Rehabilitation clinics need a powered lower-body walking exoskeleton for patients whose legs are weak or paralysed after a stroke or spinal injury. The patient moves from a wheelchair onto an ordinary chair, where the device waits with its legs opened outward. A therapist fits it, helps the patient to rise, then walks behind to steady and guide. The patient wears his own shoes and keeps his balance with crutches.

One device serves many patients a day. Its sizes and its support at the ankle must be set in the clinic with simple hand tools, and batteries must change without tools. If power fails or anyone stops the device, the knees of a standing patient must not give way. It works indoors, is wiped with disinfectant, and must meet IEC 80601-2-78. Clinics buy 100 a year.

| Need | Target or limit |
|---|---|
| Patient's mass | up to 100 kg |
| Hip breadth | 325 to 390 mm |
| Hip to knee | 390 to 460 mm |
| Knee to ankle | 355 to 420 mm |
| Hip motion | 15° back to 120° forward |
| Knee motion | straight to 110° |
| Peak torque at each hip and knee | 120 N m |
| Speed of hip and knee | 180°/s |
| Weight on one foot, or slumped in the trunk support | 1,000 N |
| Push of the leg on the frame | 740 N at the shin, 690 N at the thigh |
| Supply | 48 V, 400 W for one hour |
| Mass with batteries | 24.9 kg |
| Width at the widest setting | 610 mm |
| Cost to make | €25,000 |

## Design

**1. Rising from a chair sizes the joints, and a slump sizes the frame**

I estimate that raising a 100 kg patient takes 87 N m at each hip and 111 N m at each knee, still to be tested. The 120 N m of the brief covers the hip, but exceeds the knee's share by only 8%. Whether that also lifts the frame's own weight must be worked out before release.

The foot's middle lies up to 128 mm inboard of the hip drive. A slumped patient and all of the frame that this leg carries, the other leg included, weigh about 1.22 kN, so 1,220 × 0.128 = 156 N m bend the leg sideways. That is more than the drive's own torque.

**2. Drive hips and knees, and spring the ankles**

Driven ankles would push off better, but two more drives of nearly 3 kg each would hang at the feet. Each ankle instead has two polyurethane springs on one rod. A knob and a rear nut squeeze them, which sets stiffness and rest angle. Stops end the swing at 10° each way.

**3. Keep the motor off the joint's axis**

With a reducer behind it on the axis, a motor of this size would need about 48 mm for itself, 15 for its sensor, 40 for reducer and bearing, and 10 for covers and padding: 113 mm a side. The brief leaves (610 − 390) / 2 = 110 mm. A flatter drive could fit, but four reducers for 120 N m would weigh on the cost.

I stand the motor square to the joint's axis. It turns a 12 × 2 mm ball screw, whose carriage pulls a 45 mm crank through two links. The case is 34 mm thick.

- **Force:** the driver limits the motor, whose peak is 1.8 N m, to 1.72. A limit of 1.43 would leave only about 100 N m at 120° of hip and at the straight knee. At 90% efficiency, 1.72 × 2π / 0.002 × 0.9 = 4.86 kN, and the screw is rated for 5.5.
- **Torque:** 4.86 kN × 45 mm = 219 N m at mid-stroke, which the driver holds to 120. The shortest lever that the brief asks for, at 120° of hip, still gives 4.86 kN × 24.7 mm = 120 N m before friction. The continuous rating is 40 N m, but about 34 there and at the straight knee.
- **Links:** at 135° of hip they lean most, 37.5° from the screw, so each bears 4.86 / 2 / cos 37.5° = 3.06 kN. 3.06 kN × 14.6 mm = 44.7 N m bend it where it is cranked. With the pull and the curve that makes about 440 MPa, so the links need quenched and tempered 42CrMo4, which yields above 650.
- **Speed:** 4,500 rpm moves the carriage at 150 mm/s, which is 191°/s at mid-stroke.
- **Travel:** with the screw in line with the pivot, the dead centres lie 180° apart. The hip's 155° would then end 12.5° from each, where little torque is left. Set 55 mm aside, the screw spreads them to about 215°.
- **Bearings:** two 7200 B take the thrust. At the motor's 4.86 kN, 2 × 3.35 / (0.52 × 4.86) gives a static safety of 2.65. Two needle bearings carry each pivot, 30 mm apart.

**4. Knees and hips that hold without power**

A spring-applied 1.5 N m brake sits behind each motor. It holds 1.5 × 2π / 0.002 = 4.7 kN at the screw, or 118 N m at the straight knee, where the lever is shortest. At the upright hip it holds 4.7 kN × 36.8 mm = 173 N m. Hips without brakes would save 2 × 0.26 = about 0.5 kg, but then only the therapist's hand on the handle would steady the trunk, and that can't surely stop a fall. All four brakes need a hand release that springs back, as a patient whose joints stay locked can't be seated safely.

The stop button and the watchdog act on two paths. One opens the legs' supply switches. The other cuts the gate drivers and drops the brakes without help from firmware.

**5. One outboard leg that fits many patients**

A second strut inside the leg would cut the bending, but the feet must pass each other. At the narrowest hips and longest shank the soles already pass with only 22 mm between them. Each leg therefore has a single outboard strut.

- **Thigh:** an 18 × 25 mm strut of 7075 slides in a sleeve on the knee drive. Its length holes and the clamp screw's groove leave about 1,170 mm³ against sideways bending, so a slump's 156 N m give 133 MPa.
- **Shank:** an 18 mm bar slides in a 25 mm tube. Its holes run side to side, on the neutral axis of the knee's torque, whose 120 N m give about 222 MPa. A slump bends the bar across the holes: 1.25 kN × 92 mm = 115 N m give about 380 MPa, so I choose 42CrMo4 over aluminium.
- **Settings:** ring pins find holes every 10 mm, and a clamp screw takes out the play. Two M8 screws a side clamp the hip width.
- **Transfer:** with their pins drawn, the legs open 35° and turn 30° outward. Pinned, they hang plumb.

**6. Holding the patient without hard edges**

A curved thigh support and a shin shell carry the leg's push, and straps close them behind. The shin's 740 N pry the bracket about its outer edge: 740 × 106 / 19 / 2 = 2.1 kN on each of two M6 screws. The trunk wrap's straps slide round lugs of the 3 mm back plate, so pulling them draws the trunk to the frame.

The shoe stands on a 10 mm footplate of 7075, pocketed from below to save mass.

**7. Power and cables**

Two packs of 48 V and 5 Ah hold 480 Wh, or 1.2 hours at 400 W. They slide down onto plugs under turn latches. One loom a side passes the hip and knee pivots, with a free loop beside the thigh for its change in length. Motor phases are twisted, and sensor cables are screened.

**8. A hundred a year decides the processes**

The cost aim rules out casting tools for the frame. All four drives share their motor, brake, screw, links, carriage and bearings, so those parts are needed 400 or 800 times a year.

*Making*

- Drive cases, cranks, brackets and footplates: 7075, milled from plate and anodised. Pockets have corner radii that a cutter can reach.
- Links: 42CrMo4, quenched and tempered, laser-cut, with reamed eyes.
- Pivot journals: 16MnCr5, case-hardened and ground for the needles.
- Spine tray: 5052 sheet, laser-cut and bent.
- Shrouds, covers, docks and thigh supports: PA12, printed from powder without tools. Pack lids are printed too, in a PA12 rated V0.
- Pack cases: PC-ABS V0, moulded in a plain two-plate tool. The walls have one degree of draft.
- Pads and straps: fabric, cut flat and sewn.
- Bought: motors, brakes, screws, rails, bearings, springs, cells, buckles and ring pins.

*Assembly*

1. Join crank, links and spindle in the open, and lay them in the case as one.
2. Add the motor with its brake and sensor. Close the lid on two dowels, and fit the joint's sensor.
3. Build foot, ankle and shank, then join them to the knee drive, thigh and hip drive.
4. Lay and test each loom on its leg, then fit covers and shrouds.
5. Fit boards and docks to the spine, clamp on both legs, plug in the looms, and close the back plate.
6. Add packs and hand controller, then pads and straps, and test the stop circuit.

*Service*

- Packs lift out once their latches are turned.
- The back pad peels off hook-and-loop tape and bares the back plate's screws.
- Each shroud comes off in halves and bares its motor.

**9. Check against the brief**

| Target | Verdict |
|---|---|
| 100 kg patient | To be tested; the rising torques are estimates and leave out the frame's weight |
| Hip breadth | Met: 310 to 405 mm between the pads |
| Hip to knee | Met: 375 to 475 mm |
| Knee to ankle | Met: 342 to 432 mm |
| Hip and knee motion | Met: 20° back to 135° forward; 0 to 125° |
| 120 N m | Missed at 120° of hip, where the lever is shortest: 4.86 kN × 24.7 mm = 120 N m, less the friction of the carriage's slippers, which is to be tested. So is the straight knee, which has 122 N m before friction. The motor's full 1.8 N m would give the hip 126 N m; if friction takes more than that adds, the crank must grow |
| 180°/s | Met unloaded at 191°/s on 48 V; under load, and as the packs' voltage falls, to be worked out and tested |
| 1,000 N on foot or trunk support | To be tested; every step loads the struts' length holes, whose fatigue is still to be calculated |
| 740 and 690 N | To be tested; I estimate 14 MPa in the printed thigh arm |
| 48 V, 400 W, one hour | Met by capacity: 1.2 hours when new; packs below 400 / 480 = 83% of it must be replaced |
| 24.9 kg | Missed: 6.5 for the torso + 2 × 11.4 for packs and legs = about 29.3 kg. Would the buyer accept that, as no cheap cut saves 4.4 kg? |
| 610 mm wide | Met: 554 mm |
| Knees hold without power | Met by calculation: at least 118 N m, and 4.7 kN × 38.5 mm = 181 N m at 90° of knee, against about 111 for rising. The sag in the 50 ms before the brakes bite is to be tested |
| Legs open for transfer | Met: 35° |
| Setting with hand tools | Met: ring pins, a knob, three hex keys and a 24 mm spanner |
| Packs without tools | Met: the latches turn by hand |
| Ordinary chair, own shoes, crutches | To be tested; the handle and hip motors keep the patient about 150 mm off the backrest, and shoes must fit the cradle's 98 mm |
| IEC 80601-2-78, disinfectant | To be tested |
| 100 a year | Not shown: the processes suit it, but the makers' capacity must be asked |
| €25,000 | Not costed; shared drive parts, printed covers and milling without casting tools serve it, but quotes must come before release |

Of these trade-offs I accept none yet:

- A patient who stands when the power fails can't yet be seated safely. How one therapist frees four brakes while he holds the patient, and how a release reaches through each shroud, must be worked out.
- Shutters close only part of each drive's mouth. The flexion side stays open, and so does about 30 mm behind the hip's shutter when the patient sits, so fingers must be kept away. Soft covers must close these gaps, as stiff ones have no room to swing into the case, and a test finger must show that nothing is pinched at full flexion.
- Play in the abduction pin lets the sole move about 2 mm each way. That leaves 22 − 2 × 2 = 18 mm between the soles; if a trial shows unsteady footing, the pin must fit closer.
- The packs' lids are printed, not moulded like their cases. Plain PA12 has no flame rating, so they are of a PA12 rated V0 at their 2.5 mm wall, and the closed pack still needs a fire test.

The model that follows has neither the hand releases nor the soft covers, whose folds must also be worked out. I won't release it until they are in, the hips and knees reach their 120 N m and the buyer has answered on the mass.

design.py (build123d, millimetres) builds the pieces and their assembly, and ends with product, the parts list, where each made piece names the folder of its shop programs. Part 1 of 5:

FILE: design.py
"""Powered gait exoskeleton: ball-screw drives at both hips and knees, telescopic legs, sprung ankles, two packs on the spine."""
import math
from collections import defaultdict
from functools import cache
from itertools import accumulate
from typing import NamedTuple

from build123d import *


RIGHT, LEFT = -1, 1  # the wearer's sides, as the sign of x; he faces -y

# ---------------------------------------------------------------- skeleton
HIP_X = 212  # middle of the torso to the middle of a hip drive
HIP_WIDTHS = (360, 455)  # between the hip cases
HIP_TILT = 35  # the hip drive leans back
THIGH, THIGH_TRAVEL = 455, (-80, 20)
SHANK, SHANK_TRAVEL = 412, (-70, 20)
SHANK_LEAN, SHANK_KINK = 4.5, 100  # the shank leans inward from this far below the knee
ANKLE_Z = 115
HIP_RANGE, KNEE_RANGE, ANKLE_SWING = (-20, 135), (0, 125), 10
ABDUCTION, ROTATION = (-3, 35), (-5, 30)  # with their pins drawn; pinned, the leg hangs plumb
ANKLE_REST = 7  # the springs hold the shank leaning forward by this
POSE = {RIGHT: (4, 11), LEFT: (11, 48)}  # hip and knee flexion
INDEX_PITCH, LOCK_D, LOCK_TIP = 10, 5, 6  # length holes, their ring pins, and the tip beyond the grip that holds the ball
HIP_LOCK_D, HIP_LOCK_PLAY = 8, 0.03  # the abduction pin, whose play is 2 mm each way at the sole, and the rotation pin, which 86 N m bend with 176 MPa
LOCK_PINS = {"Lock pin 35": (LOCK_D, 35), "Lock pin 40": (HIP_LOCK_D - HIP_LOCK_PLAY, 40), "Lock pin 50": (LOCK_D, 50), "Rotation pin": (HIP_LOCK_D - HIP_LOCK_PLAY, 35)}  # diameter and grip

# ---------------------------------------------------------------- drive: z is the joint's axis, y runs to the motor
SCREW_X, SCREW_D, SCREW_LEAD = 55, 12, 2
SCREW_Y = (36, 204)  # its thread
CRANK_R, LINK_L, PIN_D, EYE_R = 45, 112, 10, 9.5
LINK_T, LINK_W, LINK_KNEE = 4, 15, (40, 16)  # the link is cranked to pass the pivot bearings
CRANK_T, CRANK_HUB, NECK, CRANK_PIN_L, HINGE_BUSH_L = 16, 19, 24, 24.8, 20
CRANK_LEAD = {"hip": 83, "knee": 135}  # from the crank pin to the limb
CASE_HALF, ROOM_HALF, GUARD_STEP = 17, 13, 2
CASE_FRONT, CASE_TOP, CASE_WALL = 88, 207, 8
CASE_BACK = {"hip": 20, "knee": -23}
GUARD_R, GUARD_ROOM = 62, 57.5
SHUTTER_R, SHUTTER_WALL, SHUTTER_END, SHUTTER_GRIP = 56.8, 2, 10, 4  # its rim ends so many degrees short of the crank pin
BOSS_D, BOSS_H, BOSS_DISH = 40, 6, (31, 0.4)  # round cap over each pivot bearing, with a raised rim
PIVOT_BEARING, THRUST_BEARING, TAIL_BEARING = (22, 30, 13), (10, 30, 9), (5, 11, 5)
PIVOT_JOURNAL, PIVOT_SEAT, NEEDLE_PLAY = 21.99, 29.98, 0.02  # fits of the RNA4903 needle bearings (h6, N7)
CRANK_BORE, CRANK_SEAT = 16, 16.03  # the pivot's two halves are pressed into the crank
SHAFT_END, HOLDER_D, HOLDER_DEPTH = 21.2, 10, 3
SHAFT_COLLAR, CRANK_WEB, PIVOT_SCREW, PIVOT_HEAD = 30, 10, 8, (14, 13)  # a screw draws their collars onto the web between them
PIN_COLLAR, COLLAR_T, PIN_LEAD = 13, 1, 0.5  # the crank pin is pressed home on its collar
PIVOT_WASHER = (23, 38, 0.5)  # one each side of the crank, with 0.1 of end play
THRUST_SHIM, THRUST_NIP = (22, 29.9, 0.5), 0.04  # the shim is picked from 0.1 to 1.1 to give this nip
SEAT_Z, SEAT_R = 8.55, 21.5  # inner face and outside of the pivot bearing's seat
STOP_PAD, STOP_GAP = (4, 16, 2), 0.6
RAIL_X, RAIL_Y, RAIL_SCREWS = 28, (45, 188), (100, 140, 180)  # MGN9 rail, tapped from below
RAIL_H, GUIDE_H, GUIDE_Y, GUIDE_FOOT = 6.5, 10, 31, 3.5  # MGN9C block, its middle above the link pins, and the carriage's foot on it
SLIPPER_D, SLIPPER_T, SLIPPER_STEM, SLIPPER_Y = 12, 3, 6.02, 2  # they lead the links' side thrust past the block
SLIPPER_GAP = 0.03  # at most: the shim under each slipper is picked to the gap as measured in its own case
SLIPPER_SHIM = GUIDE_H - RAIL_H - SLIPPER_T - SLIPPER_GAP
SLIDEWAY_X, SLIDEWAY_TOP = 74, 156  # the case's wall for the front slipper
GUIDE_HOLES = [(GUIDE_Y + y, z) for y in (-5, 5) for z in (-7.5, 7.5)]
NUT_SEAT, NUT_NOSE, NUT_THREAD, NUT_SPOT = 23, 7, 18, 1  # ball nut with an M18 x 1 nose, spotted this deep for its set screw
CHEEK_Y, BLOCK_TONGUE, BLOCK_HALF = 190, (28, 5), 17.5  # the bearing block stands on the case's end wall, with a tongue in its slot
THRUST_Y, MOTOR_Y, SCREW_COLLAR = 210, 231, 15  # the thrust bearings' foot, and the block's top
RELIEF_X, RELIEF_Y, RELIEF_DEPTH = (38, 72), (46, 186), 1.5  # floor and lid are thinned beside the screw
SHROUD_SCREW, SHROUD_TIE = (SCREW_X + 16, 218), (SCREW_X + 24.5, 340)
TAIL_Y, TAIL_T, TAIL_SEAT, TAIL_SCREW, TAIL_SWELL = (29.5, 38.5), 15, 10.99, (76.5, 34), 2  # the tail block lies in a close pocket below the slideway
MOTOR_D, MOTOR_L, MOTOR_FLANGE, CAN_END, CAN_MOUTH = 53, 48, 10, 6, 25
STATOR, STATOR_Z, STATOR_RIM, WINDING_H = (35, 50, 20), 16, 1.6, 4  # bore, outside and stack; its height over the block
ROTOR, ROTOR_Z = (26, 33.8, 24), 14
CAN_BORE, CAN_STEP, FLANGE_D = STATOR[1] + 0.05, STATOR[1] - 1.2, STATOR[1] + 0.02
ROTOR_SEAT, ROTOR_COLLAR, ROTOR_BORE = ROTOR[0] - 0.03, (29, 2), THRUST_BEARING[0] + 0.02
KEY_W, KEY_L, KEY_DEPTH, KEYWAY_DEPTH, KEY_Z = 3, 16, 1.8, 1.4, 23  # DIN 6885
THRUST_TOP, ROTOR_TOP = THRUST_Y + 2 * THRUST_BEARING[2] - MOTOR_Y, ROTOR_Z + ROTOR[2]
MOTOR_HOLES, MOTOR_HEAD, CAN_SCREWS = [(x, y) for x in (-19.5, 19.5) for y in (-7, 7)], 6, range(45, 360, 90)
BRAKE_D, BRAKE_L, BRAKE_PITCH = 42, 42, 32
ENCODER_PITCH, ENCODER_SIZE, ENCODER_CORNER, SPACER = 36, (42, 26), 11, 5
SHROUD_R, SHROUD_WALL, SHROUD_FOOT = 32, 2, 176
SHROUD_TOP = 368
LID_SCREWS = {"hip": [(84, 76), (84, 198), (24, 198), (24, 160), (13, 50)], "knee": [(84, 76), (84, 137), (84, 198)]}
LID_DOWEL, LID_DOWELS = (6, 16), {"hip": [(81, 56), (19, 64)], "knee": [(81, 56), (-4, 35)]}  # they line up the pivot's two seats, and back the screws' grip
GUARD_SCREWS = [(-14.5, 21), (57.4, -18.2), (62.3, -7.3)]  # the small screws round the hip's pivot
BRACKET_SCREWS = [(24, 90), (24, 120), (84, 135), (84, 165)]
BRACKET_DOWELS = [(24, 109), (84, 150)]  # they carry the hip's torque
SLEEVE_SCREWS = [(x, y) for x in (-18, 18) for y in (80, 155, 198)]
COVER_SCREWS = [(-17, 43), (48, 158)]
SLEEVE_Y, SLEEVE_PIN, SLEEVE_CLAMP = (70, 221), 212, 184
DUCT_X, DUCT_RIB = 32, 130  # the loom's way up the knee lid, and the rib that holds it there

# ---------------------------------------------------------------- leg: x outward, y back, z up
KNUCKLE_Z, KNUCKLE_LOCK, KNUCKLE_STOP = -78, (4, -93), (16.9, -94)  # below the hip axis
TONGUE_END, KNUCKLE_FLOOR, KNUCKLE_END = -102, -108, -142.5
KNUCKLE_HALF, KNUCKLE_Y, KNUCKLE_WALL = 17.5, 20, 13  # its fork is closed toward the wearer, this far from the hinge
TURN_LOCK, JOURNAL_D, JOURNAL_FILLET = -126.8, 25, 2.5  # 150 N m bend the journal with 98 MPa
SPIGOT_D, SPIGOT_FOOT, SPIGOT_FILLET, BUSH_L = 16, -121, 2, 12  # its thin end in the upper bush
JOURNAL_SEAT, JOURNAL_BUSH, JOURNAL_BUSH_L, THRUST_RING = 28, -141, 10, (20, 27.9, 2)
STRUT_COLLAR_D, STRUT_COLLAR_T, STRUT_RUNOUT = 39.5, 6, 4.2
STRUT_X, STRUT_Y, STRUT_TOP, STRUT_END = 18, 25, -143.5, -304
KNEE_IN = CASE_HALF + STRUT_X / 2  # the knee drive lies inboard of the strut
SUPPORT_SCREWS = [(y, z) for y in (-15, 15) for z in (-113, -126)]
EYE_Z, EYE_SCREW, EYE_AT = -148.5, STRUT_TOP - STRUT_COLLAR_T / 2, (5, -28)  # the loom's eye on the strut
THIGH_RING, THIGH_R, SUPPORT_T = (-125, 10), 78, 6  # middle of the wearer's thigh from the strut
SOCKET_Y, SOCKET_W, SOCKET_FRONT = (-68, -126), 32, 28  # the knee crank's socket for the tube
TUBE_D, BAR_D, TUBE_Z, BAR_Z = 25, 18, (-78, -230), (-165, -362)  # below the knee
TUBE_TURNED = TUBE_D - 0.05
TUBE_PIN, SHANK_PIN, SHANK_CLAMP, BAR_PIN, COLLAR_H = -88, -220, -205, -350, 42
CUFF_AT, CUFF_R, CUFF_TOP, CUFF_H = (-90, -5), 62, -28, 135
ARM_Z, ARM_H, ARM_ANGLES, ARM_ROWS = -102, 28, (-10, 14), (-7, 7)  # shin bracket, and where it is screwed to the shell
ARM_FOOT_H, ARM_GRIP, ARM_SCREWS = 46, 15, [(15, -3), (-15, -3)]  # on the socket's front: 740 N at the shin pull 2.1 kN on each M6
SHELL_TURN = sum(ARM_ANGLES) / 2
SHELL_HOLES = [(angle - SHELL_TURN, ARM_Z + z) for angle in ARM_ANGLES for z in ARM_ROWS]
SHIN_STRAPS, SHIN_RIVETS, RIVET_ROWS = (ARM_Z + 39.5, ARM_Z - 39.5), 76, (-12, 0, 12)  # heights, and the angle at which their roots are riveted
ANKLE_W, ANKLE_FRONT, POST_Y, POST_TOP = 40, -42, (30, 48), 48
ROCKER_W, ROCKER_Y, ROCKER_TAIL, BARREL_BORE, BARREL_Y = 24, 11, 34, 33, (-30, 16)
ROD_Z, ROD_D, ROD_L, WEB_Y, KNOB_H, SEAT_T = 31, 8, 100, (-13, -7), 19, 5
SPRING_D, SPRING_BORE, SPRING_L, SPRING_FREE = 25, 10.5, 30, 32  # ISO 10069-1 polyurethane springs, which stiffen as they are squeezed
SOLE_T, FILM_T, PLATE_T, MAT_T, CUSHION_T = 4, 1, 10, 2, 3
PLATE_SKIN, POCKET_R = 2.5, 6.2  # the footplate is pocketed from below, but for the way to the ankle and over the toe and heel sensors
PLATE_POCKETS = [(-30, 21, -183, -152), (-50, -27, -146, -96), (27, 45, -146, -96), (-21, 21, -132, -62), (-45, -27, -90, -40), (-42, -8, -20, 43), (-2, 26, 14, 43), (-26, 26, 61, 83)]
PLATE_TOP = SOLE_T + FILM_T + PLATE_T - ANKLE_Z
FOOT_X, TOE_Y, HEEL_Y = -76, -196, 94  # from the ankle
ANKLE_SCREWS, ANKLE_SLEEVE = [(x, y) for x in (-12, 12) for y in (-34, -5)], (6.4, 12)  # steel sleeves take their preload through the cushion
CRADLE_SCREWS = [(x, y) for x in (-24, 24) for y in (-30, 52)]
CRADLE_HALF, CRADLE_WALL, CRADLE_FLOOR = 52, 3, 3.4

# ---------------------------------------------------------------- torso: from the middle of the hip axis
BACK_Y, BACK_T, BACK_TOP, PAD_T = 135, 3, 595, 15
TRAY_HALF, TRAY_Y, TRAY_Z, TRAY_T, TRAY_LIP = 80, (138, 211), (110, 525), 2.5, 20
PELVIS_HALF, PELVIS_Y, PELVIS_Z = 120, (138, 172), (38, 110)
SLIDE_Y, SLIDE_Z, SLIDE_SCREWS, SLIDE_END = 150, (50, 98), (70, 105), 20
HIP_TRAVEL = tuple(w / 2 + CASE_HALF - HIP_X for w in HIP_WIDTHS)
FLANGE_T = 12  # the hip bracket's foot on the case
BACK_SCREWS = [(x, z) for x in (-93, 93) for z in (135, 330, 500)]
PELVIS_SCREWS = [(x, z) for x in (-88, 88) for z in (44, 104)]
TRAY_FOOT_T, TRAY_FOOT_SCREWS, TRAY_SIDE_SCREWS, GLAND_AT = 12, [(x, y) for y in (146, 164) for x in (-62, 62)], (176, 198), (38, 191)
TRAY_CORNER = 12  # rounds the lips' upper corners, which would stand beyond the back plate
TRAY_FOOT_ROOM = 0.7  # behind the foot, as the bent tray's depth strays by 0.5
PACK_X, PACK_Y, PACK_Z, PACK_WALL = (90, 166), (152, 210), (225, 530), 2.5
CELL_D, CELL_L, CELL_ROWS = 18.4, 65, 13
DOCK_SCREWS, DOCK_Y, DOCK_TOP = (250, 370, 490), 181, 508
LATCH_AT, LATCH_HALF, LATCH_T, LATCH_WASHER_T = (69, 169), 8, 4, 0.8  # the wave washer is drawn as a ring of its fitted height
LATCH_NUBS, NUB_R, NUB_H = (-6, 6), 1.6, 0.4  # they click into the cap at shut and at open
SINK_HALF, SINK_Z, SINK_T, FIN_H = 72, (126, 300), 3, 10
SINK_SCREWS = [(s * x, z) for s in (RIGHT, LEFT) for x, z in ((67, 150), (67, 278), (26, 295))]
HANDLE_HALF, HANDLE_Z, HANDLE_BAR, HANDLE_OFF, HANDLE_T = 78, (304, 522), 20, 40, 16
HANDLE_SCREWS = [(x, z) for x in (-67, 67) for z in (316, 510)]
HOOD_HALF, HOOD_Z, HOOD_H, HOOD_FLANK = 55, (392, 498), 26, 16  # its flanks fall away under the handle
HOOD_SCREWS = [(x, z) for x in (-45, 45) for z in (442, 488)]
BOARD_T, STANDOFF_L = 1.6, 8
DRIVER_SIZE, DRIVER_AT = (70, 76), {"knee": (37, 172), "hip": (37, 258)}
POWER_SIZE, POWER_Z = (130, 100), 392
COMPUTER_SIZE, COMPUTER_Z = (76, 62), 440
LINK_HOLE = (0, 484)  # the computer's cable passes the tray
RESISTOR_AT, RESISTOR_HOLES, RESISTOR_LUG = (158, 432), [(10.7, 19.85), (-10.7, -19.85)], (35, 8)  # a braking resistor on each side wall
CONTROL_L, CONTROL_W, CONTROL_H, CONTROL_AT, CONTROL_TILT = 184, 56, 26, (0, 240, 546), 40
SHOULDER_R, CHEST_Y, CHEST_Z, STRAP_T = 100, -90, 479, 5
WRAP_HALF, WRAP_FRONT, WRAP_T, WEBBING_T = 168, -136, 4, 1.5
WRAP_STRAPS = {"upper": (202, 66), "lower": (134, 53)}  # height, and how far each reaches round the front
LUG_SLOT, LUG_X, LIFTER_X, LIFTER_BAR = (139.5, 143.5), 150, 56, 11  # every strap of the harness is looped round a bar of the back plate
SIDE_X, SIDE_BAR = 118, (291, 301)
LOOM_D = {"root": 13, "leg": 10, "duct": 7, "foot": 3}

# ---------------------------------------------------------------- connectors: their nets from pin 1, and their places on the boards
PINS = {
    "encoder": "+3V3 GND ANGLE_P ANGLE_N A_P A_N B_P B_N",
    "supply": "+48V +48V ON SAFE GND GND CAN_H CAN_L",
    "motor": "U V W BRAKE_FEED BRAKE",
    "sensors": "+3V3 GND MOTOR_P MOTOR_N A_P A_N B_P B_N +3V3 GND JOINT_P JOINT_N +3V3 TOE HEEL GND GND GND",  # the last three take the screens
    "link": "+5V GND CAN_H CAN_L +12V STOP ALIVE",
    "cord": "+5V GND TX RX +12V STOP",
}
SOCKETS = {
    "encoder": (0, 9),
    "supply": (-21, 33), "motor": (14, -28), "sensors": (4, 34),
    "pack": (54, -34), "pack heat": (45.5, -29), "hip": (13, -40), "knee": (34, -40), "resistor": (7, -7), "link out": (0, 43), "button": (-22, 43),
    "link in": (0, 21), "cord out": (-18, 19),
    "cord in": (-56, 0), "stop": (60, -8.5),
}

PITCH = {2: 0.4, 3: 0.5, 4: 0.7, 5: 0.8, 6: 1, 8: 1.25}  # ISO metric coarse
CLEAR = {2: 2.4, 3: 3.4, 4: 4.5, 5: 5.5, 6: 6.6, 8: 9}  # ISO 273 medium
CLINCH = {3: (4.2, 6.3, 1.5), 4: (5.4, 7.9, 2)}  # self-clinching nuts: hole, outside and height
RIVET_D, RIVET_HOLE, RIVET_WASHER = 4, 4.2, (4.3, 12, 1)
STRAP_PLATE, STRAP_NIP, STRAP_GRIP = (14, 40, 1.5), 0.1, 7.5  # three rivets of this grip clamp each doubled strap root under a plate
HEM, PANEL_T, TAPE_T = 5, 1, 1  # the bound edge of a strap, the cloth within it, and hook or loop tape as mated
SEAM_W, SEAM_DEPTH = 1.2, 0.25  # a row of stitches draws the cloth in
TIGHT = {3: 2.97, 5: 4.97, 6: 5.97, 8: 7.97, 10: 9.97}  # undersize reamers, for m6 dowels pressed into aluminium
EDGE_BREAK = 0.3  # cut on the back plate's edges, which are drawn square
SUNK_HEAD = 2.24  # ISO 10642 head, in diameters
X, Y, Z = Vector(1, 0, 0), Vector(0, 1, 0), Vector(0, 0, 1)
UP = (Align.CENTER, Align.CENTER, Align.MIN)
DOWN = (Align.CENTER, Align.CENTER, Align.MAX)
CUT = Mode.SUBTRACT


# ================================================================ features
class Rounded(BaseSketchObject):
    """A polygon through corners (x, y) or (x, y, radius)."""

    def __init__(self, *corners, mode=Mode.ADD):
        points, runs = [Vector(c[0], c[1]) for c in corners], []
        for k, corner in enumerate(corners):
            here, radius = points[k], corner[2] if len(corner) > 2 else 0
            back, on = (points[k - 1] - here).normalized(), (points[(k + 1) % len(points)] - here).normalized()
            half = math.radians(back.get_angle(on)) / 2
            reach = radius / math.tan(half)
            runs.append([here + back * reach, here + (back + on).normalized() * (radius / math.sin(half) - radius), here + on * reach] if radius else [here])
        edges = []
        for run, after in zip(runs, runs[1:] + runs[:1]):
            if len(run) > 1:
                edges.append(Edge.make_three_point_arc(*run))
            if (after[0] - run[-1]).length > 1e-6:
                edges.append(Edge.make_line(run[-1], after[0]))
        face = Face(Wire(edges))
        super().__init__(face if face.normal_at().Z > 0 else -face, mode=mode)


def oblong(x0, x1, y0, y1, radius=0, mode=Mode.ADD):
    Rounded((x0, y0, radius), (x1, y0, radius), (x1, y1, radius), (x0, y1, radius), mode=mode)


def both_sides(*corners):
    """The corners of an outline's +x half, followed by their mirror images."""
    return [*corners, *[(-c[0], *c[1:]) for c in reversed(corners)]]


def polar(radius, angle):
    """The angle counts from +y toward +x."""
    return Vector(radius * math.sin(math.radians(angle)), radius * math.cos(math.radians(angle)))


def facing(point, out):
    return Location(Plane(origin=point, z_dir=out))


def at_y(y):
    """A sketch plane of x and z; it extrudes toward -y."""
    return Plane.XZ.offset(-y)


def block(x0, x1, y0, y1, z0, z1, mode=Mode.ADD):
    with Locations(((x0 + x1) / 2, (y0 + y1) / 2, (z0 + z1) / 2)):
        Box(abs(x1 - x0), abs(y1 - y0), abs(z1 - z0), mode=mode)


def boss(points, out, d, height):
    with Locations(*[facing(p, out) for p in points]):
        Cylinder(d / 2, height, align=UP)


def bore(points, out, d, depth, lead=0.0):
    """Holes into a face that looks along out, with a 45 degree lead-in."""
    with Locations(*[facing(p, out) for p in points]):
        Cylinder(d / 2, depth, align=DOWN, mode=CUT)
        if lead:
            Cone(d / 2, d / 2 + lead, lead, align=DOWN, mode=CUT)


def tapped(points, out, d, depth):
    """Blind threads, with the tap drill's run-on and point."""
    core, run_on = d - PITCH[d], depth + 2 * PITCH[d]
    bore(points, out, d, depth)
    bore(points, out, core, run_on)
    with Locations(*[facing(Vector(p) - out * run_on, out) for p in points]):
        Cone(0, core / 2, 0.3 * core, align=DOWN, mode=CUT)


def reamed(points, out, d, depth):
    """Blind dowel holes, with the pilot drill's run-on and point."""
    core, run_on = d - 0.2, depth + 0.5
    bore(points, out, d, depth)
    bore(points, out, core, run_on)
    with Locations(*[facing(Vector(p) - out * run_on, out) for p in points]):
        Cone(0, core / 2, 0.3 * core, align=DOWN, mode=CUT)


def sunk(points, out, d, depth):
    """Countersunk clearance holes for ISO 10642."""
    bore(points, out, CLEAR[d], depth, (SUNK_HEAD * d - CLEAR[d]) / 2)


def on_z(points, z):
    return [(x, y, z) for x, y in points]


def on_y(points, y):
    return [(x, y, z) for x, z in points]


def on_x(points, x):
    return [(x, y, z) for y, z in points]


def turned(*profile):
    """A solid of revolution about z through (radius, z)."""
    with BuildPart() as part:
        with BuildSketch(Plane.XZ):
            Rounded(*profile)
        revolve(axis=Axis.Z)
    return part.part


def ring(inner, outer, length):
    return turned((inner / 2, 0), (outer / 2, 0), (outer / 2, length), (inner / 2, length))


def mirrored(shape, plane=Plane.YZ):
    with BuildPart() as part:
        mirror(shape, about=plane)
    return part.part


def corner_holes(size, inset=4):
    return [(x * (size[0] / 2 - inset), y * (size[1] / 2 - inset)) for x in (-1, 1) for y in (-1, 1)]


def index_holes(at, travel):
    """Heights of the holes that a lock pin at that height finds over a telescope's travel."""
    return [at + step for step in range(travel[0], travel[1] + 1, INDEX_PITCH)]


class Band(NamedTuple):
    """A strap, panel or shell that is cut flat and bent about z. Its middle runs from start along heading through legs:
    a length, or (radius, degrees to the left). rows are (share of the length, lower edge, upper edge)."""

    thickness: float
    start: tuple
    heading: float
    legs: tuple
    rows: tuple
    corner: float = 0
    square_root: bool = False  # only its far end is rounded

    @property
    def lengths(self):
        return [leg[0] * math.radians(abs(leg[1])) if isinstance(leg, tuple) else leg for leg in self.legs]

    @property
    def length(self):
        return sum(self.lengths)

    def at(self, along):
        """The point and the heading so far along the middle."""
        point, way = Vector(*self.start), X.rotate(Axis.Z, self.heading)
        for leg, length in zip(self.legs, self.lengths):
            step = max(min(along, length), 0)
            if isinstance(leg, tuple):
                arm, turn = Z.cross(way) * math.copysign(leg[0], leg[1]), leg[1] * step / length
                point, way = point + arm - arm.rotate(Axis.Z, turn), way.rotate(Axis.Z, turn)
            else:
                point += way * step
            along -= length
        return point, way

    def edges(self, along):
        """The lower and the upper edge there, on curves that don't overshoot the rows."""
        share, rows = along / self.length, self.rows
        k = max([0] + [i for i in range(len(rows) - 1) if rows[i][0] <= share])
        span = rows[k + 1][0] - rows[k][0]
        t, found = (share - rows[k][0]) / span, []
        for column in (1, 2):
            rates = [(b[column] - a[column]) / (b[0] - a[0]) for a, b in zip(rows, rows[1:])]
            slopes = [rates[0], *(2 * p * q / (p + q) if p * q > 0 else 0 for p, q in zip(rates, rates[1:])), rates[-1]]
            found.append((1 + 2 * t) * (1 - t) ** 2 * rows[k][column] + t * t * (3 - 2 * t) * rows[k + 1][column] + span * t * (1 - t) * ((1 - t) * slopes[k] - t * slopes[k + 1]))
        return found

    def corners(self):
        """Each rounded corner in the flat: where it lies, three points of its arc, and three in the offcut."""
        found, r = [], self.corner
        for end, inward in ((0, 1), (self.length, -1))[self.square_root :] if r else ():
            for edge, out in ((0, -1), (1, 1)):
                spots = [(end + inward * s, self.edges(end + inward * max(s, 0))[edge] + out * w) for s, w in ((-0.3, -r), (r / 3, -r / 3), (r, 0.3), (r, 3), (-3, 3), (-3, -r))]
                found.append((end + inward * r / 3, spots[:3], spots[3:]))
        return found

    def flipped(self):
        """Its mirror image, cut from the other side of the cloth."""
        return self._replace(rows=tuple((share, -high, -low) for share, low, high in self.rows))

    def stretch(self, start, end):
        """The part of it between two lengths."""
        (point, way), legs = self.at(start), []
        for leg, length, last in zip(self.legs, self.lengths, accumulate(self.lengths)):
            if (kept := min(last, end) - max(last - length, start)) > 1e-6:
                legs.append((leg[0], leg[1] * kept / length) if isinstance(leg, tuple) else kept)
        rows = tuple((k / 24, *(round(z, 6) for z in self.edges(start + (end - start) * k / 24))) for k in range(25))
        return Band(self.thickness, (point.X, point.Y), math.degrees(math.atan2(way.Y, way.X)), tuple(legs), rows)

    def layer(self, thickness, side, inset=0, corner=0):
        """A band that lies on its left (1) or right (-1) face, this much inside its edges."""
        (point, way), off = self.at(0), side * (self.thickness + thickness) / 2
        start = point + Z.cross(way) * off
        legs = tuple((leg[0] - math.copysign(1, leg[1]) * off, leg[1]) if isinstance(leg, tuple) else leg for leg in self.legs)
        return Band(thickness, (start.X, start.Y), self.heading, legs, tuple((share, low + inset, high - inset) for share, low, high in self.rows), corner)

    def panel(self, start=HEM):
        """The cloth on its outside, which leaves the bound edge free."""
        return self.stretch(start, self.length - HEM).layer(PANEL_T, -1, HEM, max(self.corner - HEM, 0))._replace(square_root=self.square_root)


def level(low, high):
    return (0, low, high), (1, low, high)


def routed(thickness, rows, *corners, corner=0):
    """A band from a start (x, y) round corners (x, y, radius) to an end (x, y)."""
    runs = [Vector(b[0] - a[0], b[1] - a[1]) for a, b in zip(corners, corners[1:])]
    turns = [math.atan2(a.cross(b).Z, a.dot(b)) for a, b in zip(runs, runs[1:])]
    reach = [0, *(c[2] * math.tan(abs(turn) / 2) for c, turn in zip(corners[1:], turns)), 0]
    legs = []
    for k, run in enumerate(runs):
        if (straight := run.length - reach[k] - reach[k + 1]) > 1e-6:
            legs.append(straight)
        if k < len(turns):
            begun = legs.pop()[1] if k and straight <= 1e-6 else 0  # two corners with no flat between them are one fold
            legs.append((corners[k + 1][2], begun + math.degrees(turns[k])))
    return Band(thickness, corners[0], math.degrees(math.atan2(runs[0].Y, runs[0].X)), tuple(legs), rows, corner)


def between_edges(band):
    """The room between a band's lower and upper edge."""
    count = 6 * math.ceil(band.length / 45)
    with BuildPart() as room:
        for first in range(0, count, 6):
            for k in range(first, first + 7):
                (point, way), (low, high) = band.at(band.length * k / count), band.edges(band.length * k / count)
                with BuildSketch(Plane(origin=point + way * 0.2 * ((k == count) - (k == 0)) + Z * (low + high) / 2, x_dir=Z, z_dir=way)):
                    Rectangle(high - low, band.thickness + 3)
            loft()
    return room.part


def bent(band, holes=(), seams=()):
    """holes are (length along the band, height, diameter); seams cross its right face at these lengths."""
    bottom, top = min(row[1] for row in band.rows), max(row[2] for row in band.rows)
    shaped = len({row[1:] for row in band.rows}) > 1

    def skin(along, way):
        point, run = band.at(along)
        return point + Z.cross(run) * way * band.thickness / 2

    with BuildPart() as part:
        with BuildSketch(Plane.XY.offset(bottom - shaped)):
            with BuildLine():
                for end, length, leg in zip(accumulate(band.lengths), band.lengths, band.legs):
                    for way in (-1, 1):
                        points = [skin(end - length * share, way) for share in (1, 0.5, 0)]
                        ThreePointArc(*points) if isinstance(leg, tuple) else Line(*points[::2])
                for end in (0, band.length):
                    Line(skin(end, -1), skin(end, 1))
            make_face()
        extrude(amount=top - bottom + 2 * shaped, dir=Z)
        if shaped:
            add(between_edges(band), mode=Mode.INTERSECT)
        for along, arc, outside in band.corners():
            point, way = band.at(along)
            with BuildSketch(Plane(origin=point - way * along, x_dir=way, z_dir=way.cross(Z))):
                with BuildLine():
                    ThreePointArc(*arc)
                    Polyline(arc[2], *outside, arc[0])
                make_face()
            extrude(amount=band.thickness / 2 + 3, both=True, mode=CUT)
        for along, z, d in holes:
            point, way = band.at(along)
            with Locations(facing(point + Z * z, way.cross(Z))):
                Cylinder(d / 2, band.thickness + 1, mode=CUT)
        for along in seams:
            with Locations(Plane(origin=skin(along, -1) + Z * (bottom + top) / 2, x_dir=band.at(along)[1])):
                Box(SEAM_W, 2 * SEAM_DEPTH, top - bottom + 2, mode=CUT)
    return part.part


def folded(band):
    """Webbing that doubles back on itself, and runs aslant only between some of its rows."""
    with BuildPart() as part:
        for (start, *_), (end, *_) in zip(band.rows, band.rows[1:]):
            add(bent(band.stretch(start * band.length, end * band.length)))
    return part.part


# ================================================================ hip and knee drives
def limb_angles(kind):
    """Where the limb points in the case at both ends of the joint's range."""
    return [180 - HIP_TILT + a for a in HIP_RANGE] if kind == "hip" else [180 + a for a in KNEE_RANGE]


def stop_faces(kind):
    """The two shoulders that carry the stop pads: the foot of each on the pivot's side, its run outward, and its normal."""
    off = NECK / 2 + STOP_PAD[2] + STOP_GAP
    return [(polar(off, angle + way), polar(1, angle), polar(1, angle - way)) for angle, way in zip(limb_angles(kind), (-90, 90))]


def guard_corner(radius, start, toward):
    """The corner that rounds off to an arc about the pivot, from the angle start to its tangent through the point toward."""
    end = math.degrees(math.atan2(*toward) + math.acos(radius / math.hypot(*toward)))
    corner = polar(radius / math.cos(math.radians(start - end) / 2), (start + end) / 2)
    return corner.X, corner.Y, radius


def case_outline(kind, top=CASE_TOP):
    back, brow = CASE_BACK[kind], (78, 24)
    front = [(*brow, 8), (CASE_FRONT, 40, 4), (CASE_FRONT, top, 2), (back, top, 2)]
    if kind == "knee":
        return [*front, (back, -8, 22), (-4, -GUARD_R, 5), guard_corner(GUARD_R, 180, brow)]
    tip = polar(GUARD_R, 160) + polar(6, 250)
    return [*front, (back, 89, 20), (9, 68, 20), (2, 27, 14), (-23, 21.5, 9), (-23, -8, 22), (tip.X, tip.Y, 5), guard_corner(GUARD_R, 160, brow)]


GUARD_AREA = [(96, 40), (0, -31, 22), (-40, 2), (-40, -80), (96, -80)]  # thinner than the rest of the case


def guard_screws(way):
    """Their heads in the hip's lid, whose guard is thinner."""
    return [(x, y, way * (CASE_HALF - GUARD_STEP * (y < 0))) for x, y in GUARD_SCREWS]


def pivot_seat(way, encoded):
    """Cap and seat for the needle bearing, in the wall on the +z or -z side; under an encoder the cap is as wide as its board."""
    boss([(0, 0, way * (CASE_HALF - GUARD_STEP))], Z * way, ENCODER_SIZE[0] if encoded else BOSS_D, GUARD_STEP + BOSS_H)
    bore([(0, 0, way * SEAT_Z)], Z * -way, PIVOT_SEAT, PIVOT_BEARING[2], 0.5)


def relief(way, top=RELIEF_Y[1]):
    with BuildPart() as pocket:
        with BuildSketch(Plane.XY.offset(way * ROOM_HALF)):
            oblong(*RELIEF_X, RELIEF_Y[0], top, 11)
        extrude(amount=way * RELIEF_DEPTH)
    add(pocket.part, mode=CUT)


def tail_root(play):
    """The two corners of the tail block that lie in the case's wall."""
    return [(78.5 - play, TAIL_Y[0] + play, 2.5), (84 - play, TAIL_Y[1] - play, 2.5)]


def encoder_holes(way):
    top = way * (CASE_HALF + BOSS_H)
    bore([(0, 0, top)], Z * way, HOLDER_D + 1, 5)
    tapped(on_z(ENCODER_HOLES, top), Z * way, 3, 6.5)


@cache
def drive_case(kind):
    (foot_a, run_a, _), (foot_b, run_b, _) = stop_faces(kind)
    room_front, cheek = CASE_FRONT - CASE_WALL, (SLIDEWAY_X, 22)
    with BuildPart() as case:
        with BuildSketch(Plane.XY.offset(-CASE_HALF)):
            Rounded(*case_outline(kind))
        extrude(amount=CASE_HALF + ROOM_HALF)
        with BuildSketch() as room:  # for spindle, links and crank, and the limb's way out
            Rounded((RAIL_X, CHEEK_Y, 2), (RAIL_X, 48, 2), (22, 48, 4), (-2, 25, 6), (-16, 12), (-30, -GUARD_ROOM), guard_corner(GUARD_ROOM, 180, cheek), (*cheek, 20), (SLIDEWAY_X, SLIDEWAY_TOP, 2), (room_front, SLIDEWAY_TOP, 2.5), (room_front, CHEEK_Y, 4.5))
            oblong(SCREW_X - BLOCK_TONGUE[0] / 2, SCREW_X + BLOCK_TONGUE[0] / 2, CHEEK_Y, CASE_TOP + 5)
            Rounded(*[(p.X, p.Y) for p in (foot_a, foot_a + run_a * 100, polar(260, sum(limb_angles(kind)) / 2), foot_b + run_b * 100, foot_b)])
            Circle(SEAT_R + 0.3)
            if kind == "knee":
                oblong(-13, 13, 46, CASE_TOP - 6, 11)  # pockets between the sleeve's screws
                for low, high in ((51, 73), (87, 148), (162, 191)):
                    oblong(-19, RAIL_X - CASE_WALL, low, high, 10.5)
        extrude(amount=ROOM_HALF, mode=CUT)
        extrude(room.sketch, -SEAT_Z, mode=CUT)
        with BuildSketch():  # the bearing's seat stands on the floor
            add(room.sketch)
            Circle(SEAT_R, mode=CUT)
            offset(amount=-2.2)
            offset(amount=2.2)
        extrude(amount=-ROOM_HALF, mode=CUT)
        with BuildSketch(Plane.XY.offset(-TAIL_T / 2)):  # ledge for the tail block
            Rounded((70, TAIL_Y[0]), *tail_root(0), (70, TAIL_Y[1]))
        extrude(amount=2 * ROOM_HALF, mode=CUT)
        with BuildSketch(Plane((SLIDEWAY_X, TAIL_SCREW[1], -ROOM_HALF))):  # the ledge swells round the block's screw
            Rounded((1, -7), (1, 7), (0, 7), (0, 5.5, 3), (-TAIL_SWELL, 2.5, 3), (-TAIL_SWELL, -2.5, 3), (0, -5.5, 3), (0, -7))
        extrude(amount=ROOM_HALF - TAIL_T / 2)
        with BuildSketch(Plane.XY.offset(-CASE_HALF)):
            Rounded(*GUARD_AREA)
        extrude(amount=GUARD_STEP, mode=CUT)
        relief(-1)
        pivot_seat(-1, kind == "hip")
        tapped([(SCREW_X + x, CASE_TOP, z) for x, z in MOTOR_HOLES], Y, 4, 12)
        tapped(on_z(LID_SCREWS[kind], ROOM_HALF), Z, 4, 10)
        reamed(on_z(LID_DOWELS[kind], ROOM_HALF), Z, TIGHT[LID_DOWEL[0]], LID_DOWEL[1] - CASE_HALF + ROOM_HALF)
        bore([(*TAIL_SCREW, -TAIL_T / 2)], Z, 4, 12)
        bore([(RAIL_X, y, 0) for y in RAIL_SCREWS], X, CLEAR[4], 16)
        if kind == "knee":
            tapped(on_z(SLEEVE_SCREWS, ROOM_HALF), Z, 4, 11)
            tapped(on_z(COVER_SCREWS[:1], ROOM_HALF), Z, 3, 9)
            bore([(0, 0, -CASE_HALF - BOSS_H)], -Z, *BOSS_DISH)
            bore([(CASE_BACK[kind], y, 0) for y in RAIL_SCREWS], -X, 8, RAIL_X - CASE_BACK[kind] - 4)  # the key reaches the rail's screws
        else:
            bore(on_z(BRACKET_SCREWS, ROOM_HALF), Z, CLEAR[4], 2 * CASE_HALF)
            bore([(CASE_BACK[kind], y, 0) for y in RAIL_SCREWS], -X, 8, RAIL_X - CASE_BACK[kind] - 4)
            bore(on_z(BRACKET_DOWELS, ROOM_HALF), Z, TIGHT[5], 2 * CASE_HALF)
            with BuildSketch(Plane.XY.offset(-CASE_HALF)):  # on a short thigh the knee's shroud swings past the inner cheek
                way, out = polar(1, limb_angles(kind)[0]), polar(1, limb_angles(kind)[0] + 90)
                Rounded(*[(p.X, p.Y) for p in (out * 22.5 - way * 12, out * 22.5 + way * 80, out * 70 + way * 80, out * 70 - way * 12)])
            extrude(amount=CASE_HALF, mode=CUT)
            tapped(on_z(GUARD_SCREWS, ROOM_HALF), Z, 2, 7)
            encoder_holes(-1)
            tapped(on_z(HUB_SCREWS[:1], -CASE_HALF), -Z, 3, 8)
            bore(on_z(HUB_SCREWS[1:], -CASE_HALF), -Z, 3, 5)
    return case.part


HUB_SCREWS = [(8.5, 41), (29, 14)]  # the hip hub's foot on the case


@cache
def drive_lid(kind):
    with BuildPart() as lid:
        with BuildSketch(Plane.XY.offset(ROOM_HALF)):
            Rounded(*case_outline(kind, CASE_TOP - 0.3))  # it stops short of the bearing block
        extrude(amount=CASE_HALF - ROOM_HALF)
        with BuildSketch(Plane.XY.offset(CASE_HALF)):
            Rounded(*GUARD_AREA)
        extrude(amount=-GUARD_STEP, mode=CUT)
        boss([(0, 0, ROOM_HALF)], -Z, 2 * SEAT_R, ROOM_HALF - SEAT_Z)
        relief(1, COVER_SCREWS[1][1] - 8 if kind == "knee" else RELIEF_Y[1])
        pivot_seat(1, kind == "knee")
        sunk(on_z(LID_SCREWS[kind], CASE_HALF), Z, 4, 5)
        bore(on_z(LID_DOWELS[kind], CASE_HALF), Z, LID_DOWEL[0] + 0.02, 5)
        if kind == "knee":
            bore(on_z(SLEEVE_SCREWS, CASE_HALF), Z, CLEAR[4], 5)
            bore(on_z(COVER_SCREWS[:1], CASE_HALF), Z, CLEAR[3], 5)
            bore(on_z(COVER_SCREWS[1:], CASE_HALF), Z, 3, 5)
            encoder_holes(1)
        else:
            sunk(on_z(BRACKET_SCREWS, CASE_HALF), Z, 4, 5)
            sunk(guard_screws(1), Z, 2, 5)
            bore([(0, 0, CASE_HALF + BOSS_H)], Z, *BOSS_DISH)
            with BuildSketch(Plane.XY.offset(CASE_HALF)):  # recess for a label
                oblong(SCREW_X - 13, SCREW_X + 13, 110, 165, 6)
            extrude(amount=-BOSS_DISH[1], mode=CUT)
    return lid.part


def make_left_hip_case():
    return drive_case("hip")


def make_right_hip_case():
    return mirrored(drive_case("hip"), Plane.XY)


def make_left_hip_lid():
    return drive_lid("hip")


def make_right_hip_lid():
    return mirrored(drive_lid("hip"), Plane.XY)


def make_right_knee_case():
    return drive_case("knee")


def make_left_knee_case():
    return mirrored(drive_case("knee"), Plane.XY)


def make_right_knee_lid():
    return drive_lid("knee")


def make_left_knee_lid():
    return mirrored(drive_lid("knee"), Plane.XY)


def crank_arm(kind):
    """The crank pin, and the normals of the arm's two flanks, of which the second looks toward the neck; the limb runs along -y."""
    angle, spread = 180 - CRANK_LEAD[kind], math.degrees(math.acos((CRANK_HUB - EYE_R) / CRANK_R))
    return polar(CRANK_R, angle), polar(1, angle - spread), polar(1, angle + spread)


def crank_outline(kind, neck_end):
    pin, far, near = crank_arm(kind)
    with BuildSketch() as outline:
        Circle(CRANK_HUB)
        with Locations(pin):
            Circle(EYE_R)
        Rounded(*[(p.X, p.Y) for p in (far * CRANK_HUB, pin + far * EYE_R, pin + near * EYE_R, near * CRANK_HUB)])
        oblong(-NECK / 2, NECK / 2, neck_end, 0)
        fillet([v for v in outline.vertices() if abs(abs(v.X) - NECK / 2) < 0.01 and neck_end + 1 < v.Y < -5], 7)
    return outline.sketch


def crank_head(kind, neck_end):
    """Hub, crank arm and neck."""
    pin, _, near = crank_arm(kind)
    with BuildPart() as head:
        extrude(crank_outline(kind, neck_end), CRANK_T / 2, both=True)
        for at, d, collar, deep in ((Vector(), CRANK_BORE, SHAFT_COLLAR, (CRANK_T - CRANK_WEB) / 2), (pin, TIGHT[PIN_D], PIN_COLLAR, COLLAR_T)):
            bore([at + Z * CRANK_T / 2], Z, d, CRANK_T)
            for out in (Z, -Z):
                bore([at + out * CRANK_T / 2], out, collar + 1, deep)
        for out in (Z, -Z):
            bore([out * CRANK_WEB / 2], out, CRANK_BORE, 1, JOURNAL_ROOT + 0.1)
        tapped([shutter_screw(kind)], near, 3, 7.5)
    return head.part


def shutter_screw(kind):
    """On the arm's flank near the eye, where the arm is hardly bent."""
    pin, _, near = crank_arm(kind)
    return pin + near * EYE_R + near.cross(Z) * 12


def shutter(kind):
    """Fills the case's mouth on the limb's extension side, and runs in under the round guard: the step that is left is too low to catch a finger."""
    near, start = crank_arm(kind)[2], 180 - CRANK_LEAD[kind] + SHUTTER_END
    seat = shutter_screw(kind) + near * SHUTTER_GRIP
    with BuildPart() as part:
        with BuildSketch() as sector:
            Circle(SHUTTER_R)
            Rounded((0, 0), *[tuple(polar(2 * SHUTTER_R, a))[:2] for a in (start, start / 2 + 90, 180)], mode=Mode.INTERSECT)
            add(crank_outline(kind, -GUARD_R), mode=CUT)
        extrude(amount=CRANK_T / 2, both=True)
        with BuildSketch():  # its rim is as wide as the mouth
            add(sector.sketch)
            Circle(SHUTTER_R - SHUTTER_WALL, mode=CUT)
        extrude(amount=ROOM_HALF - 0.5, both=True)
        for z in (-1, 1):
            with BuildSketch(Plane.XY.offset(z * 5)):
                add(sector.sketch)
                offset(amount=-SHUTTER_WALL)
            extrude(amount=z * CRANK_T, mode=CUT)
        bore([seat], near, CLEAR[3], SHUTTER_GRIP)
        bore([seat], -near, 6.4, SHUTTER_R)
    return part.part


def make_hip_shutter():
    return shutter("hip")


def make_knee_shutter():
    return shutter("knee")


def make_left_hip_crank():
    half, swing = NECK / 2, ABDUCTION[1]
    heel = KNUCKLE_Z - (KNUCKLE_WALL - half * math.cos(math.radians(swing))) / math.sin(math.radians(swing))
    toe = (heel - TONGUE_END) * math.tan(math.radians(swing)) - half
    with BuildPart() as crank:
        add(crank_head("hip", KNUCKLE_Z))
        with BuildSketch(Plane.YZ):  # tongue for the knuckle, whose wall meets its slanted flank at full abduction
            Rounded((-36, -half), (heel, -half, 14), (TONGUE_END, toe, 4), (TONGUE_END, half, 6), (-36, half))
        extrude(amount=half, both=True)
        bore([(half, KNUCKLE_Z, 0)], X, PIN_D + 2, NECK, 0.5)
        bore([(half, *reversed(KNUCKLE_LOCK))], X, HIP_LOCK_D, NECK, 0.5)
    return crank.part


def make_right_hip_crank():
    return mirrored(make_left_hip_crank(), Plane.XY)


def make_right_knee_crank():
    lean = Y.rotate(Axis.X, SHANK_LEAN)  # up the tube, which leans inward at its foot
    kink = Y * -SHANK_KINK
    with BuildPart() as crank:
        add(crank_head("knee", SOCKET_Y[0] - 2))
        with BuildSketch():
            Rounded((SOCKET_FRONT, SOCKET_Y[1], 2), (SOCKET_FRONT, SOCKET_Y[0] - 12, 6), *both_sides((NECK / 2, SOCKET_Y[0], 5.2), (NECK / 2, SOCKET_Y[0] + 3)), (-SOCKET_W / 2, SOCKET_Y[0] - 12, 10), (-SOCKET_W / 2, SOCKET_Y[1], 2))
        extrude(amount=SOCKET_W / 2, both=True)
        bore([kink - lean * 30], -lean, TUBE_D + 0.05, 30 + SHANK_KINK + TUBE_Z[0])
        bore([kink + lean * (SHANK_KINK + TUBE_PIN) - X * SOCKET_W / 2], -X, 4, SOCKET_W / 2)
        tapped([(SOCKET_FRONT, ARM_Z + y, z) for y, z in ARM_SCREWS], X, 6, 11.5)
    return crank.part


def make_left_knee_crank():
    return mirrored(make_right_knee_crank(), Plane.XY)


PILOT_END, JOURNAL_ROOT = 0.5, 0.5


def pivot_half():
    """Pilot, collar and the hardened journal on which the needles run; z = 0 is the crank's middle.
    The 12.9 screw's 29 kN keep the collars shut to 140 N m each, and 150 N m across the leg ask 73 N m of them."""
    end, face, web, journal, pilot, collar = SHAFT_END, CRANK_T / 2, CRANK_WEB / 2, PIVOT_JOURNAL / 2, CRANK_SEAT / 2, SHAFT_COLLAR / 2
    return turned((0, PILOT_END), (pilot - 0.4, PILOT_END), (pilot, PILOT_END + 1), (pilot, web, JOURNAL_ROOT), (collar, web), (collar, face), (journal, face, JOURNAL_ROOT), (journal, end - 1), (journal - 0.4, end), (0, end))


def make_pivot_shaft():
    """The tapped half, which carries the encoder's magnet."""
    with BuildPart() as shaft:
        add(pivot_half())
        bore([(0, 0, SHAFT_END)], Z, PIVOT_SCREW, SHAFT_END)
        bore([(0, 0, SHAFT_END)], Z, HOLDER_D, HOLDER_DEPTH)
    return shaft.part

def make_pivot_stub():
    with BuildPart() as stub:
        add(pivot_half())
        bore([(0, 0, SHAFT_END)], Z, CLEAR[PIVOT_SCREW], SHAFT_END)
        bore([(0, 0, SHAFT_END)], Z, PIVOT_HEAD[0], SHAFT_END - PIVOT_HEAD[1])
        fillet(stub.edges().filter_by(GeomType.CIRCLE).filter_by(lambda edge: abs(2 * edge.radius - PIVOT_HEAD[0]) < 0.01).sort_by(Axis.Z)[0], JOURNAL_ROOT)
    return stub.part


HOLDER_L, MAGNET_SEAT = CASE_HALF + BOSS_H + 2 - SHAFT_END + HOLDER_DEPTH, (6.1, 1.5)


def make_magnet_holder():
    """Keeps the encoder's magnet off the steel shaft."""
    radius, seat, floor = HOLDER_D / 2 - 0.02, MAGNET_SEAT[0] / 2, HOLDER_L - MAGNET_SEAT[1]
    return turned((0, 0), (radius, 0), (radius, HOLDER_L), (seat, HOLDER_L), (seat, floor), (0, floor))


def make_crank_pin():
    end, face, radius, collar = CRANK_PIN_L / 2, CRANK_T / 2, PIN_D / 2, PIN_COLLAR / 2
    return turned((0, -end), (radius - PIN_LEAD, -end), (radius, PIN_LEAD - end), (radius, face - COLLAR_T), (collar, face - COLLAR_T), (collar, face), (radius, face), (radius, end - PIN_LEAD), (radius - PIN_LEAD, end), (0, end))


def make_link():
    half = LINK_W / 2
    with BuildPart() as link:
        with BuildSketch():
            Rounded((0, half), (LINK_KNEE[0], half - LINK_KNEE[1], 24), (LINK_L, half), (LINK_L, -half), (LINK_KNEE[0], -half - LINK_KNEE[1], 36), (0, -half))
            with Locations((0, 0), (LINK_L, 0)):
                Circle(EYE_R)
                Circle(PIN_D / 2 + 1, mode=CUT)
        extrude(amount=LINK_T)
    return link.part


def make_carriage():
    """Its origin lies on the screw, between the link pins."""
    (foot, front), half = CARRIAGE_X, ROOM_HALF - 0.6
    with BuildPart() as carriage:
        block(foot, front, -8, NUT_SEAT, -CRANK_T / 2, CRANK_T / 2)
        block(foot, front, EYE_R + 1, NUT_SEAT, -half, half)
        block(foot, foot + GUIDE_FOOT, NUT_SEAT, GUIDE_Y + 9, -half, half)
        add(turned((0, -half), (CARRIAGE_PIN - PIN_LEAD, -half), (CARRIAGE_PIN, PIN_LEAD - half), (CARRIAGE_PIN, half - PIN_LEAD), (CARRIAGE_PIN - PIN_LEAD, half), (0, half)))
        bore([(0, NUT_SEAT, 0)], Y, SCREW_D + 0.6, 40)
        bore([(0, NUT_SEAT, 0)], Y, NUT_THREAD - 1, NUT_NOSE + 4)
        bore([(0, NUT_SEAT, 0)], Y, NUT_THREAD, NUT_NOSE + 2)
        bore([(front, NUT_SEAT - NUT_NOSE / 2, 0)], X, 4, front)  # for the ball nut's set screw
        bore(on_x(GUIDE_HOLES, foot), -X, CLEAR[3], GUIDE_FOOT)
        bore([(front, SLIPPER_Y, 0)], X, round(SLIPPER_STEM), front - foot)
    return carriage.part


CARRIAGE_PIN = PIN_D / 2 - 0.02
CARRIAGE_X = RAIL_X + GUIDE_H - SCREW_X, SLIDEWAY_X - SCREW_X - (GUIDE_H - RAIL_H)


def make_slipper():
    """Runs greased on the rail's top or the case's wall; z = 0 lies on its shim."""
    rim, stem = SLIPPER_D / 2, SLIPPER_STEM / 2
    return turned((0, -6), (stem - 0.5, -6), (stem, -5.5), (stem, 0), (rim, 0), (rim, SLIPPER_T - 0.4), (rim - 0.4, SLIPPER_T), (0, SLIPPER_T))


def make_bearing_block():
    """Stands on z along the screw; z = 0 is its top."""
    low, (wide, deep) = CASE_TOP - MOTOR_Y, BLOCK_TONGUE
    with BuildPart() as housing:
        with BuildSketch():
            Circle(MOTOR_D / 2)
            Rectangle(MOTOR_D, 2 * BLOCK_HALF, mode=Mode.INTERSECT)
        extrude(amount=low)
        with BuildSketch(Plane.XY.offset(low)):
            RectangleRounded(wide - 0.05, 2 * ROOM_HALF - 0.05, 2)
        extrude(amount=-deep)
        bore([(0, 0, 0)], Z, THRUST_BEARING[1], MOTOR_Y - THRUST_Y, 0.5)
        bore([(0, 0, 0)], Z, THRUST_SHIM[0], deep - low)
        bore(on_z(MOTOR_HOLES, 0), Z, CLEAR[4], -low)
        for out in (Y, -Y):
            tapped([Vector(SHROUD_SCREW[0] - SCREW_X, 0, SHROUD_SCREW[1] - MOTOR_Y) + out * BLOCK_HALF], out, 3, 6)
    return housing.part


FLANGE_PILOT = THRUST_BEARING[1] - 0.03, THRUST_NIP - THRUST_TOP - THRUST_SHIM[2]


def make_motor_flange():
    """Its pilot clamps the thrust bearings' outer rings, and its rim centres the can; four screws hold it and the block on the case."""
    with BuildPart() as flange:
        Cylinder(FLANGE_D / 2, MOTOR_FLANGE, align=UP)
        boss([(0, 0, 0)], -Z, *FLANGE_PILOT)
        rims = flange.edges().filter_by(GeomType.CIRCLE).sort_by(Axis.Z)
        chamfer([rims[0], rims[-1]], PIN_LEAD)
        bore([(0, 0, MOTOR_FLANGE)], Z, THRUST_SHIM[0], MOTOR_FLANGE + FLANGE_PILOT[1])
        bore(on_z(MOTOR_HOLES, MOTOR_FLANGE), Z, CLEAR[4], MOTOR_FLANGE)
        with BuildSketch(Plane.XY.offset(MOTOR_HEAD)):  # room for the screws' heads
            for x in (-1, 1):
                oblong(x * 15, x * MOTOR_D, -11.5, 11.5, 4.5)
        extrude(amount=MOTOR_FLANGE, mode=CUT)
        for angle in CAN_SCREWS:
            tapped([polar(FLANGE_D / 2, angle) + Z * MOTOR_FLANGE / 2], polar(1, angle), 3, 6)
        with BuildSketch():  # the motor's socket passes
            oblong(-7.5, 7.5, BLOCK_HALF - 0.5, MOTOR_D, 4.2)
        extrude(amount=MOTOR_FLANGE, mode=CUT)
    return flange.part


def make_motor_can():
    """The stator is bonded in against the step, and sheds its heat through the block into the case."""
    inner, step, outer, top, roof = CAN_BORE / 2, CAN_STEP / 2, MOTOR_D / 2, STATOR_Z + STATOR[2], MOTOR_L - CAN_END
    with BuildPart() as can:
        add(turned((inner + PIN_LEAD, 0), (outer, 0), (outer, MOTOR_L - 2), (outer - 2, MOTOR_L), (CAN_MOUTH / 2, MOTOR_L), (CAN_MOUTH / 2, roof), (step, roof), (step, top), (inner, top), (inner, PIN_LEAD)))
        bore(on_z(ENCODER_HOLES + BRAKE_HOLES, MOTOR_L), Z, 3, CAN_END)
        for angle in CAN_SCREWS:
            bore([polar(outer, angle) + Z * MOTOR_FLANGE / 2], polar(1, angle), CLEAR[3], 3)
    return can.part


def make_rotor_hub():
    """Keyed on the ball screw; through it the lock nut clamps the thrust bearings' inner rings."""
    inner, neck, collar, seat, under = ROTOR_BORE / 2, SCREW_COLLAR / 2, ROTOR_COLLAR[0] / 2, ROTOR_SEAT / 2, ROTOR_Z - ROTOR_COLLAR[1]
    with BuildPart() as hub:
        add(turned((inner + PIN_LEAD, THRUST_TOP), (neck, THRUST_TOP), (neck, under), (collar, under), (collar, ROTOR_Z), (seat, ROTOR_Z), (seat, ROTOR_TOP - PIN_LEAD), (seat - PIN_LEAD, ROTOR_TOP), (inner, ROTOR_TOP), (inner, THRUST_TOP + PIN_LEAD)))
        block(0, THRUST_BEARING[0] / 2 + KEYWAY_DEPTH, -KEY_W / 2, KEY_W / 2, THRUST_TOP, ROTOR_TOP, CUT)
    return hub.part


def make_tail_block():
    top, play = SCREW_Y[0], 0.03
    with BuildPart() as tail:
        with BuildSketch():
            Rounded((SCREW_X - 7, TAIL_Y[0] + play, 3), *tail_root(play), (SLIDEWAY_X - 1, TAIL_Y[1] - play, 1), (SLIDEWAY_X - 5, top, 4.5), (SCREW_X - 7, top, 0.5))
        extrude(amount=TAIL_T / 2, both=True)
        bore([(SCREW_X, top, 0)], Y, TAIL_SEAT, TAIL_BEARING[2], 0.3)
        bore([(SCREW_X, top, 0)], Y, 9, 8)
        bore([(*TAIL_SCREW, TAIL_T / 2)], Z, CLEAR[4], TAIL_T)
    return tail.part


def shroud_body(wall):
    """The shroud's outside, or with a wall the room in it; it stands on z along the motor."""
    radius, top = SHROUD_R - wall, SHROUD_TOP - wall
    return turned((0, SHROUD_FOOT + 3 * wall), (CASE_HALF + 2 - wall / 4, SHROUD_FOOT + 3 * wall), (radius, 198 + wall / 2, 45), (radius + 0.4, top - 26, 80), (radius - 3, top, 14 - wall), (0, top))


@cache
def shroud(kind):
    """Both halves of a vented motor shroud as one, in the drive's frame."""
    upright = Pos(SCREW_X, 0, 0) * Rot(-90, 0, 0)
    way = 1 if kind == "knee" else -1  # the side of its hood
    crest = (CASE_FRONT + 6) if kind == "knee" else (CASE_BACK[kind] - 6)
    root, tie = SCREW_X + way * 21, SHROUD_TIE
    with BuildPart() as shell:
        add(upright * shroud_body(0))
        with BuildSketch():
            Rounded((root, 184), (crest, 184, 1), (crest, 234, 5), (root + way * 9, 244), (root, 244))
        extrude(amount=CASE_HALF + 2.2, both=True)
        if kind == "hip":  # rib down the middle of its hood
            with BuildSketch():
                Rounded((crest, 190), (crest - 1.5, 192), (crest - 1.5, 235, 5), (root - 10, 247), (root, 247), (root, 190))
            extrude(amount=6, both=True)
        add(upright * shroud_body(SHROUD_WALL), mode=CUT)
        block(root - way, crest - way * SHROUD_WALL, 186, 231, -CASE_HALF, CASE_HALF, CUT)
        for z in (-1, 1):  # vents
            with BuildSketch(Plane.XY.offset(z * 9)):
                with Locations(*[(SCREW_X + x, 250 + 8 * k) for x in (-21, 21) for k in range(7)]):
                    Rectangle(29, 3)
                with Locations((SCREW_X - 25, 318), (SCREW_X - 25, 326)):
                    Rectangle(21, 3)
            extrude(amount=z * SHROUD_R, mode=CUT)
            with BuildSketch(Plane.XY.offset(z * 21)):
                with Locations(*[(SCREW_X + 1, 208 + 8 * k) for k in range(4)]):
                    Rectangle(15, 3)
            extrude(amount=z * SHROUD_R, mode=CUT)
            boss([(*SHROUD_SCREW, z * BLOCK_HALF)], Z * z, 9, 7)
            bore([(*SHROUD_SCREW, z * SHROUD_R)], Z * z, 6.2, SHROUD_R - BLOCK_HALF - 3)
            bore([(SCREW_X, MOTOR_Y + MOTOR_L + 10, z * 11)], Y, 40, MOTOR_L + 24)  # a groove leads the encoder's cable past the motor
        boss([(*tie, -15)], Z, 6.4, 20)
        block(tie[0], SCREW_X + SHROUD_R - 1, tie[1] - 3.2, tie[1] + 3.2, -8, 5)
        bore([(*SHROUD_SCREW, SHROUD_R)], Z, CLEAR[3], 2 * SHROUD_R)
        bore([(*tie, SHROUD_R)], Z, 6, SHROUD_R - 5)
        bore([(*tie, 6)], Z, 3.1, 6)
        bore([(*tie, 0)], Z, 2.3, 11)
        block(CASE_BACK[kind] - 0.3, CASE_FRONT + 0.3, 150, CASE_TOP + 0.3, -CASE_HALF - 0.3, CASE_HALF + 0.3, CUT)
    return shell.part


def shroud_half(kind, way, notched):
    with BuildPart() as half:
        add(shroud(kind))
        block(0, 110, 150, 400, 0, -50 * way, CUT)
        if notched:  # the loom comes in
            block(20, SCREW_X + (-9 if kind == "knee" else 12), 170, 203, way * CASE_HALF, way * 40, CUT)
    return half.part


def make_left_hip_inner_shroud():
    return shroud_half("hip", -1, notched=True)


def make_left_hip_outer_shroud():
    return shroud_half("hip", 1, notched=False)


def make_right_hip_inner_shroud():
    return shroud_half("hip", 1, notched=True)
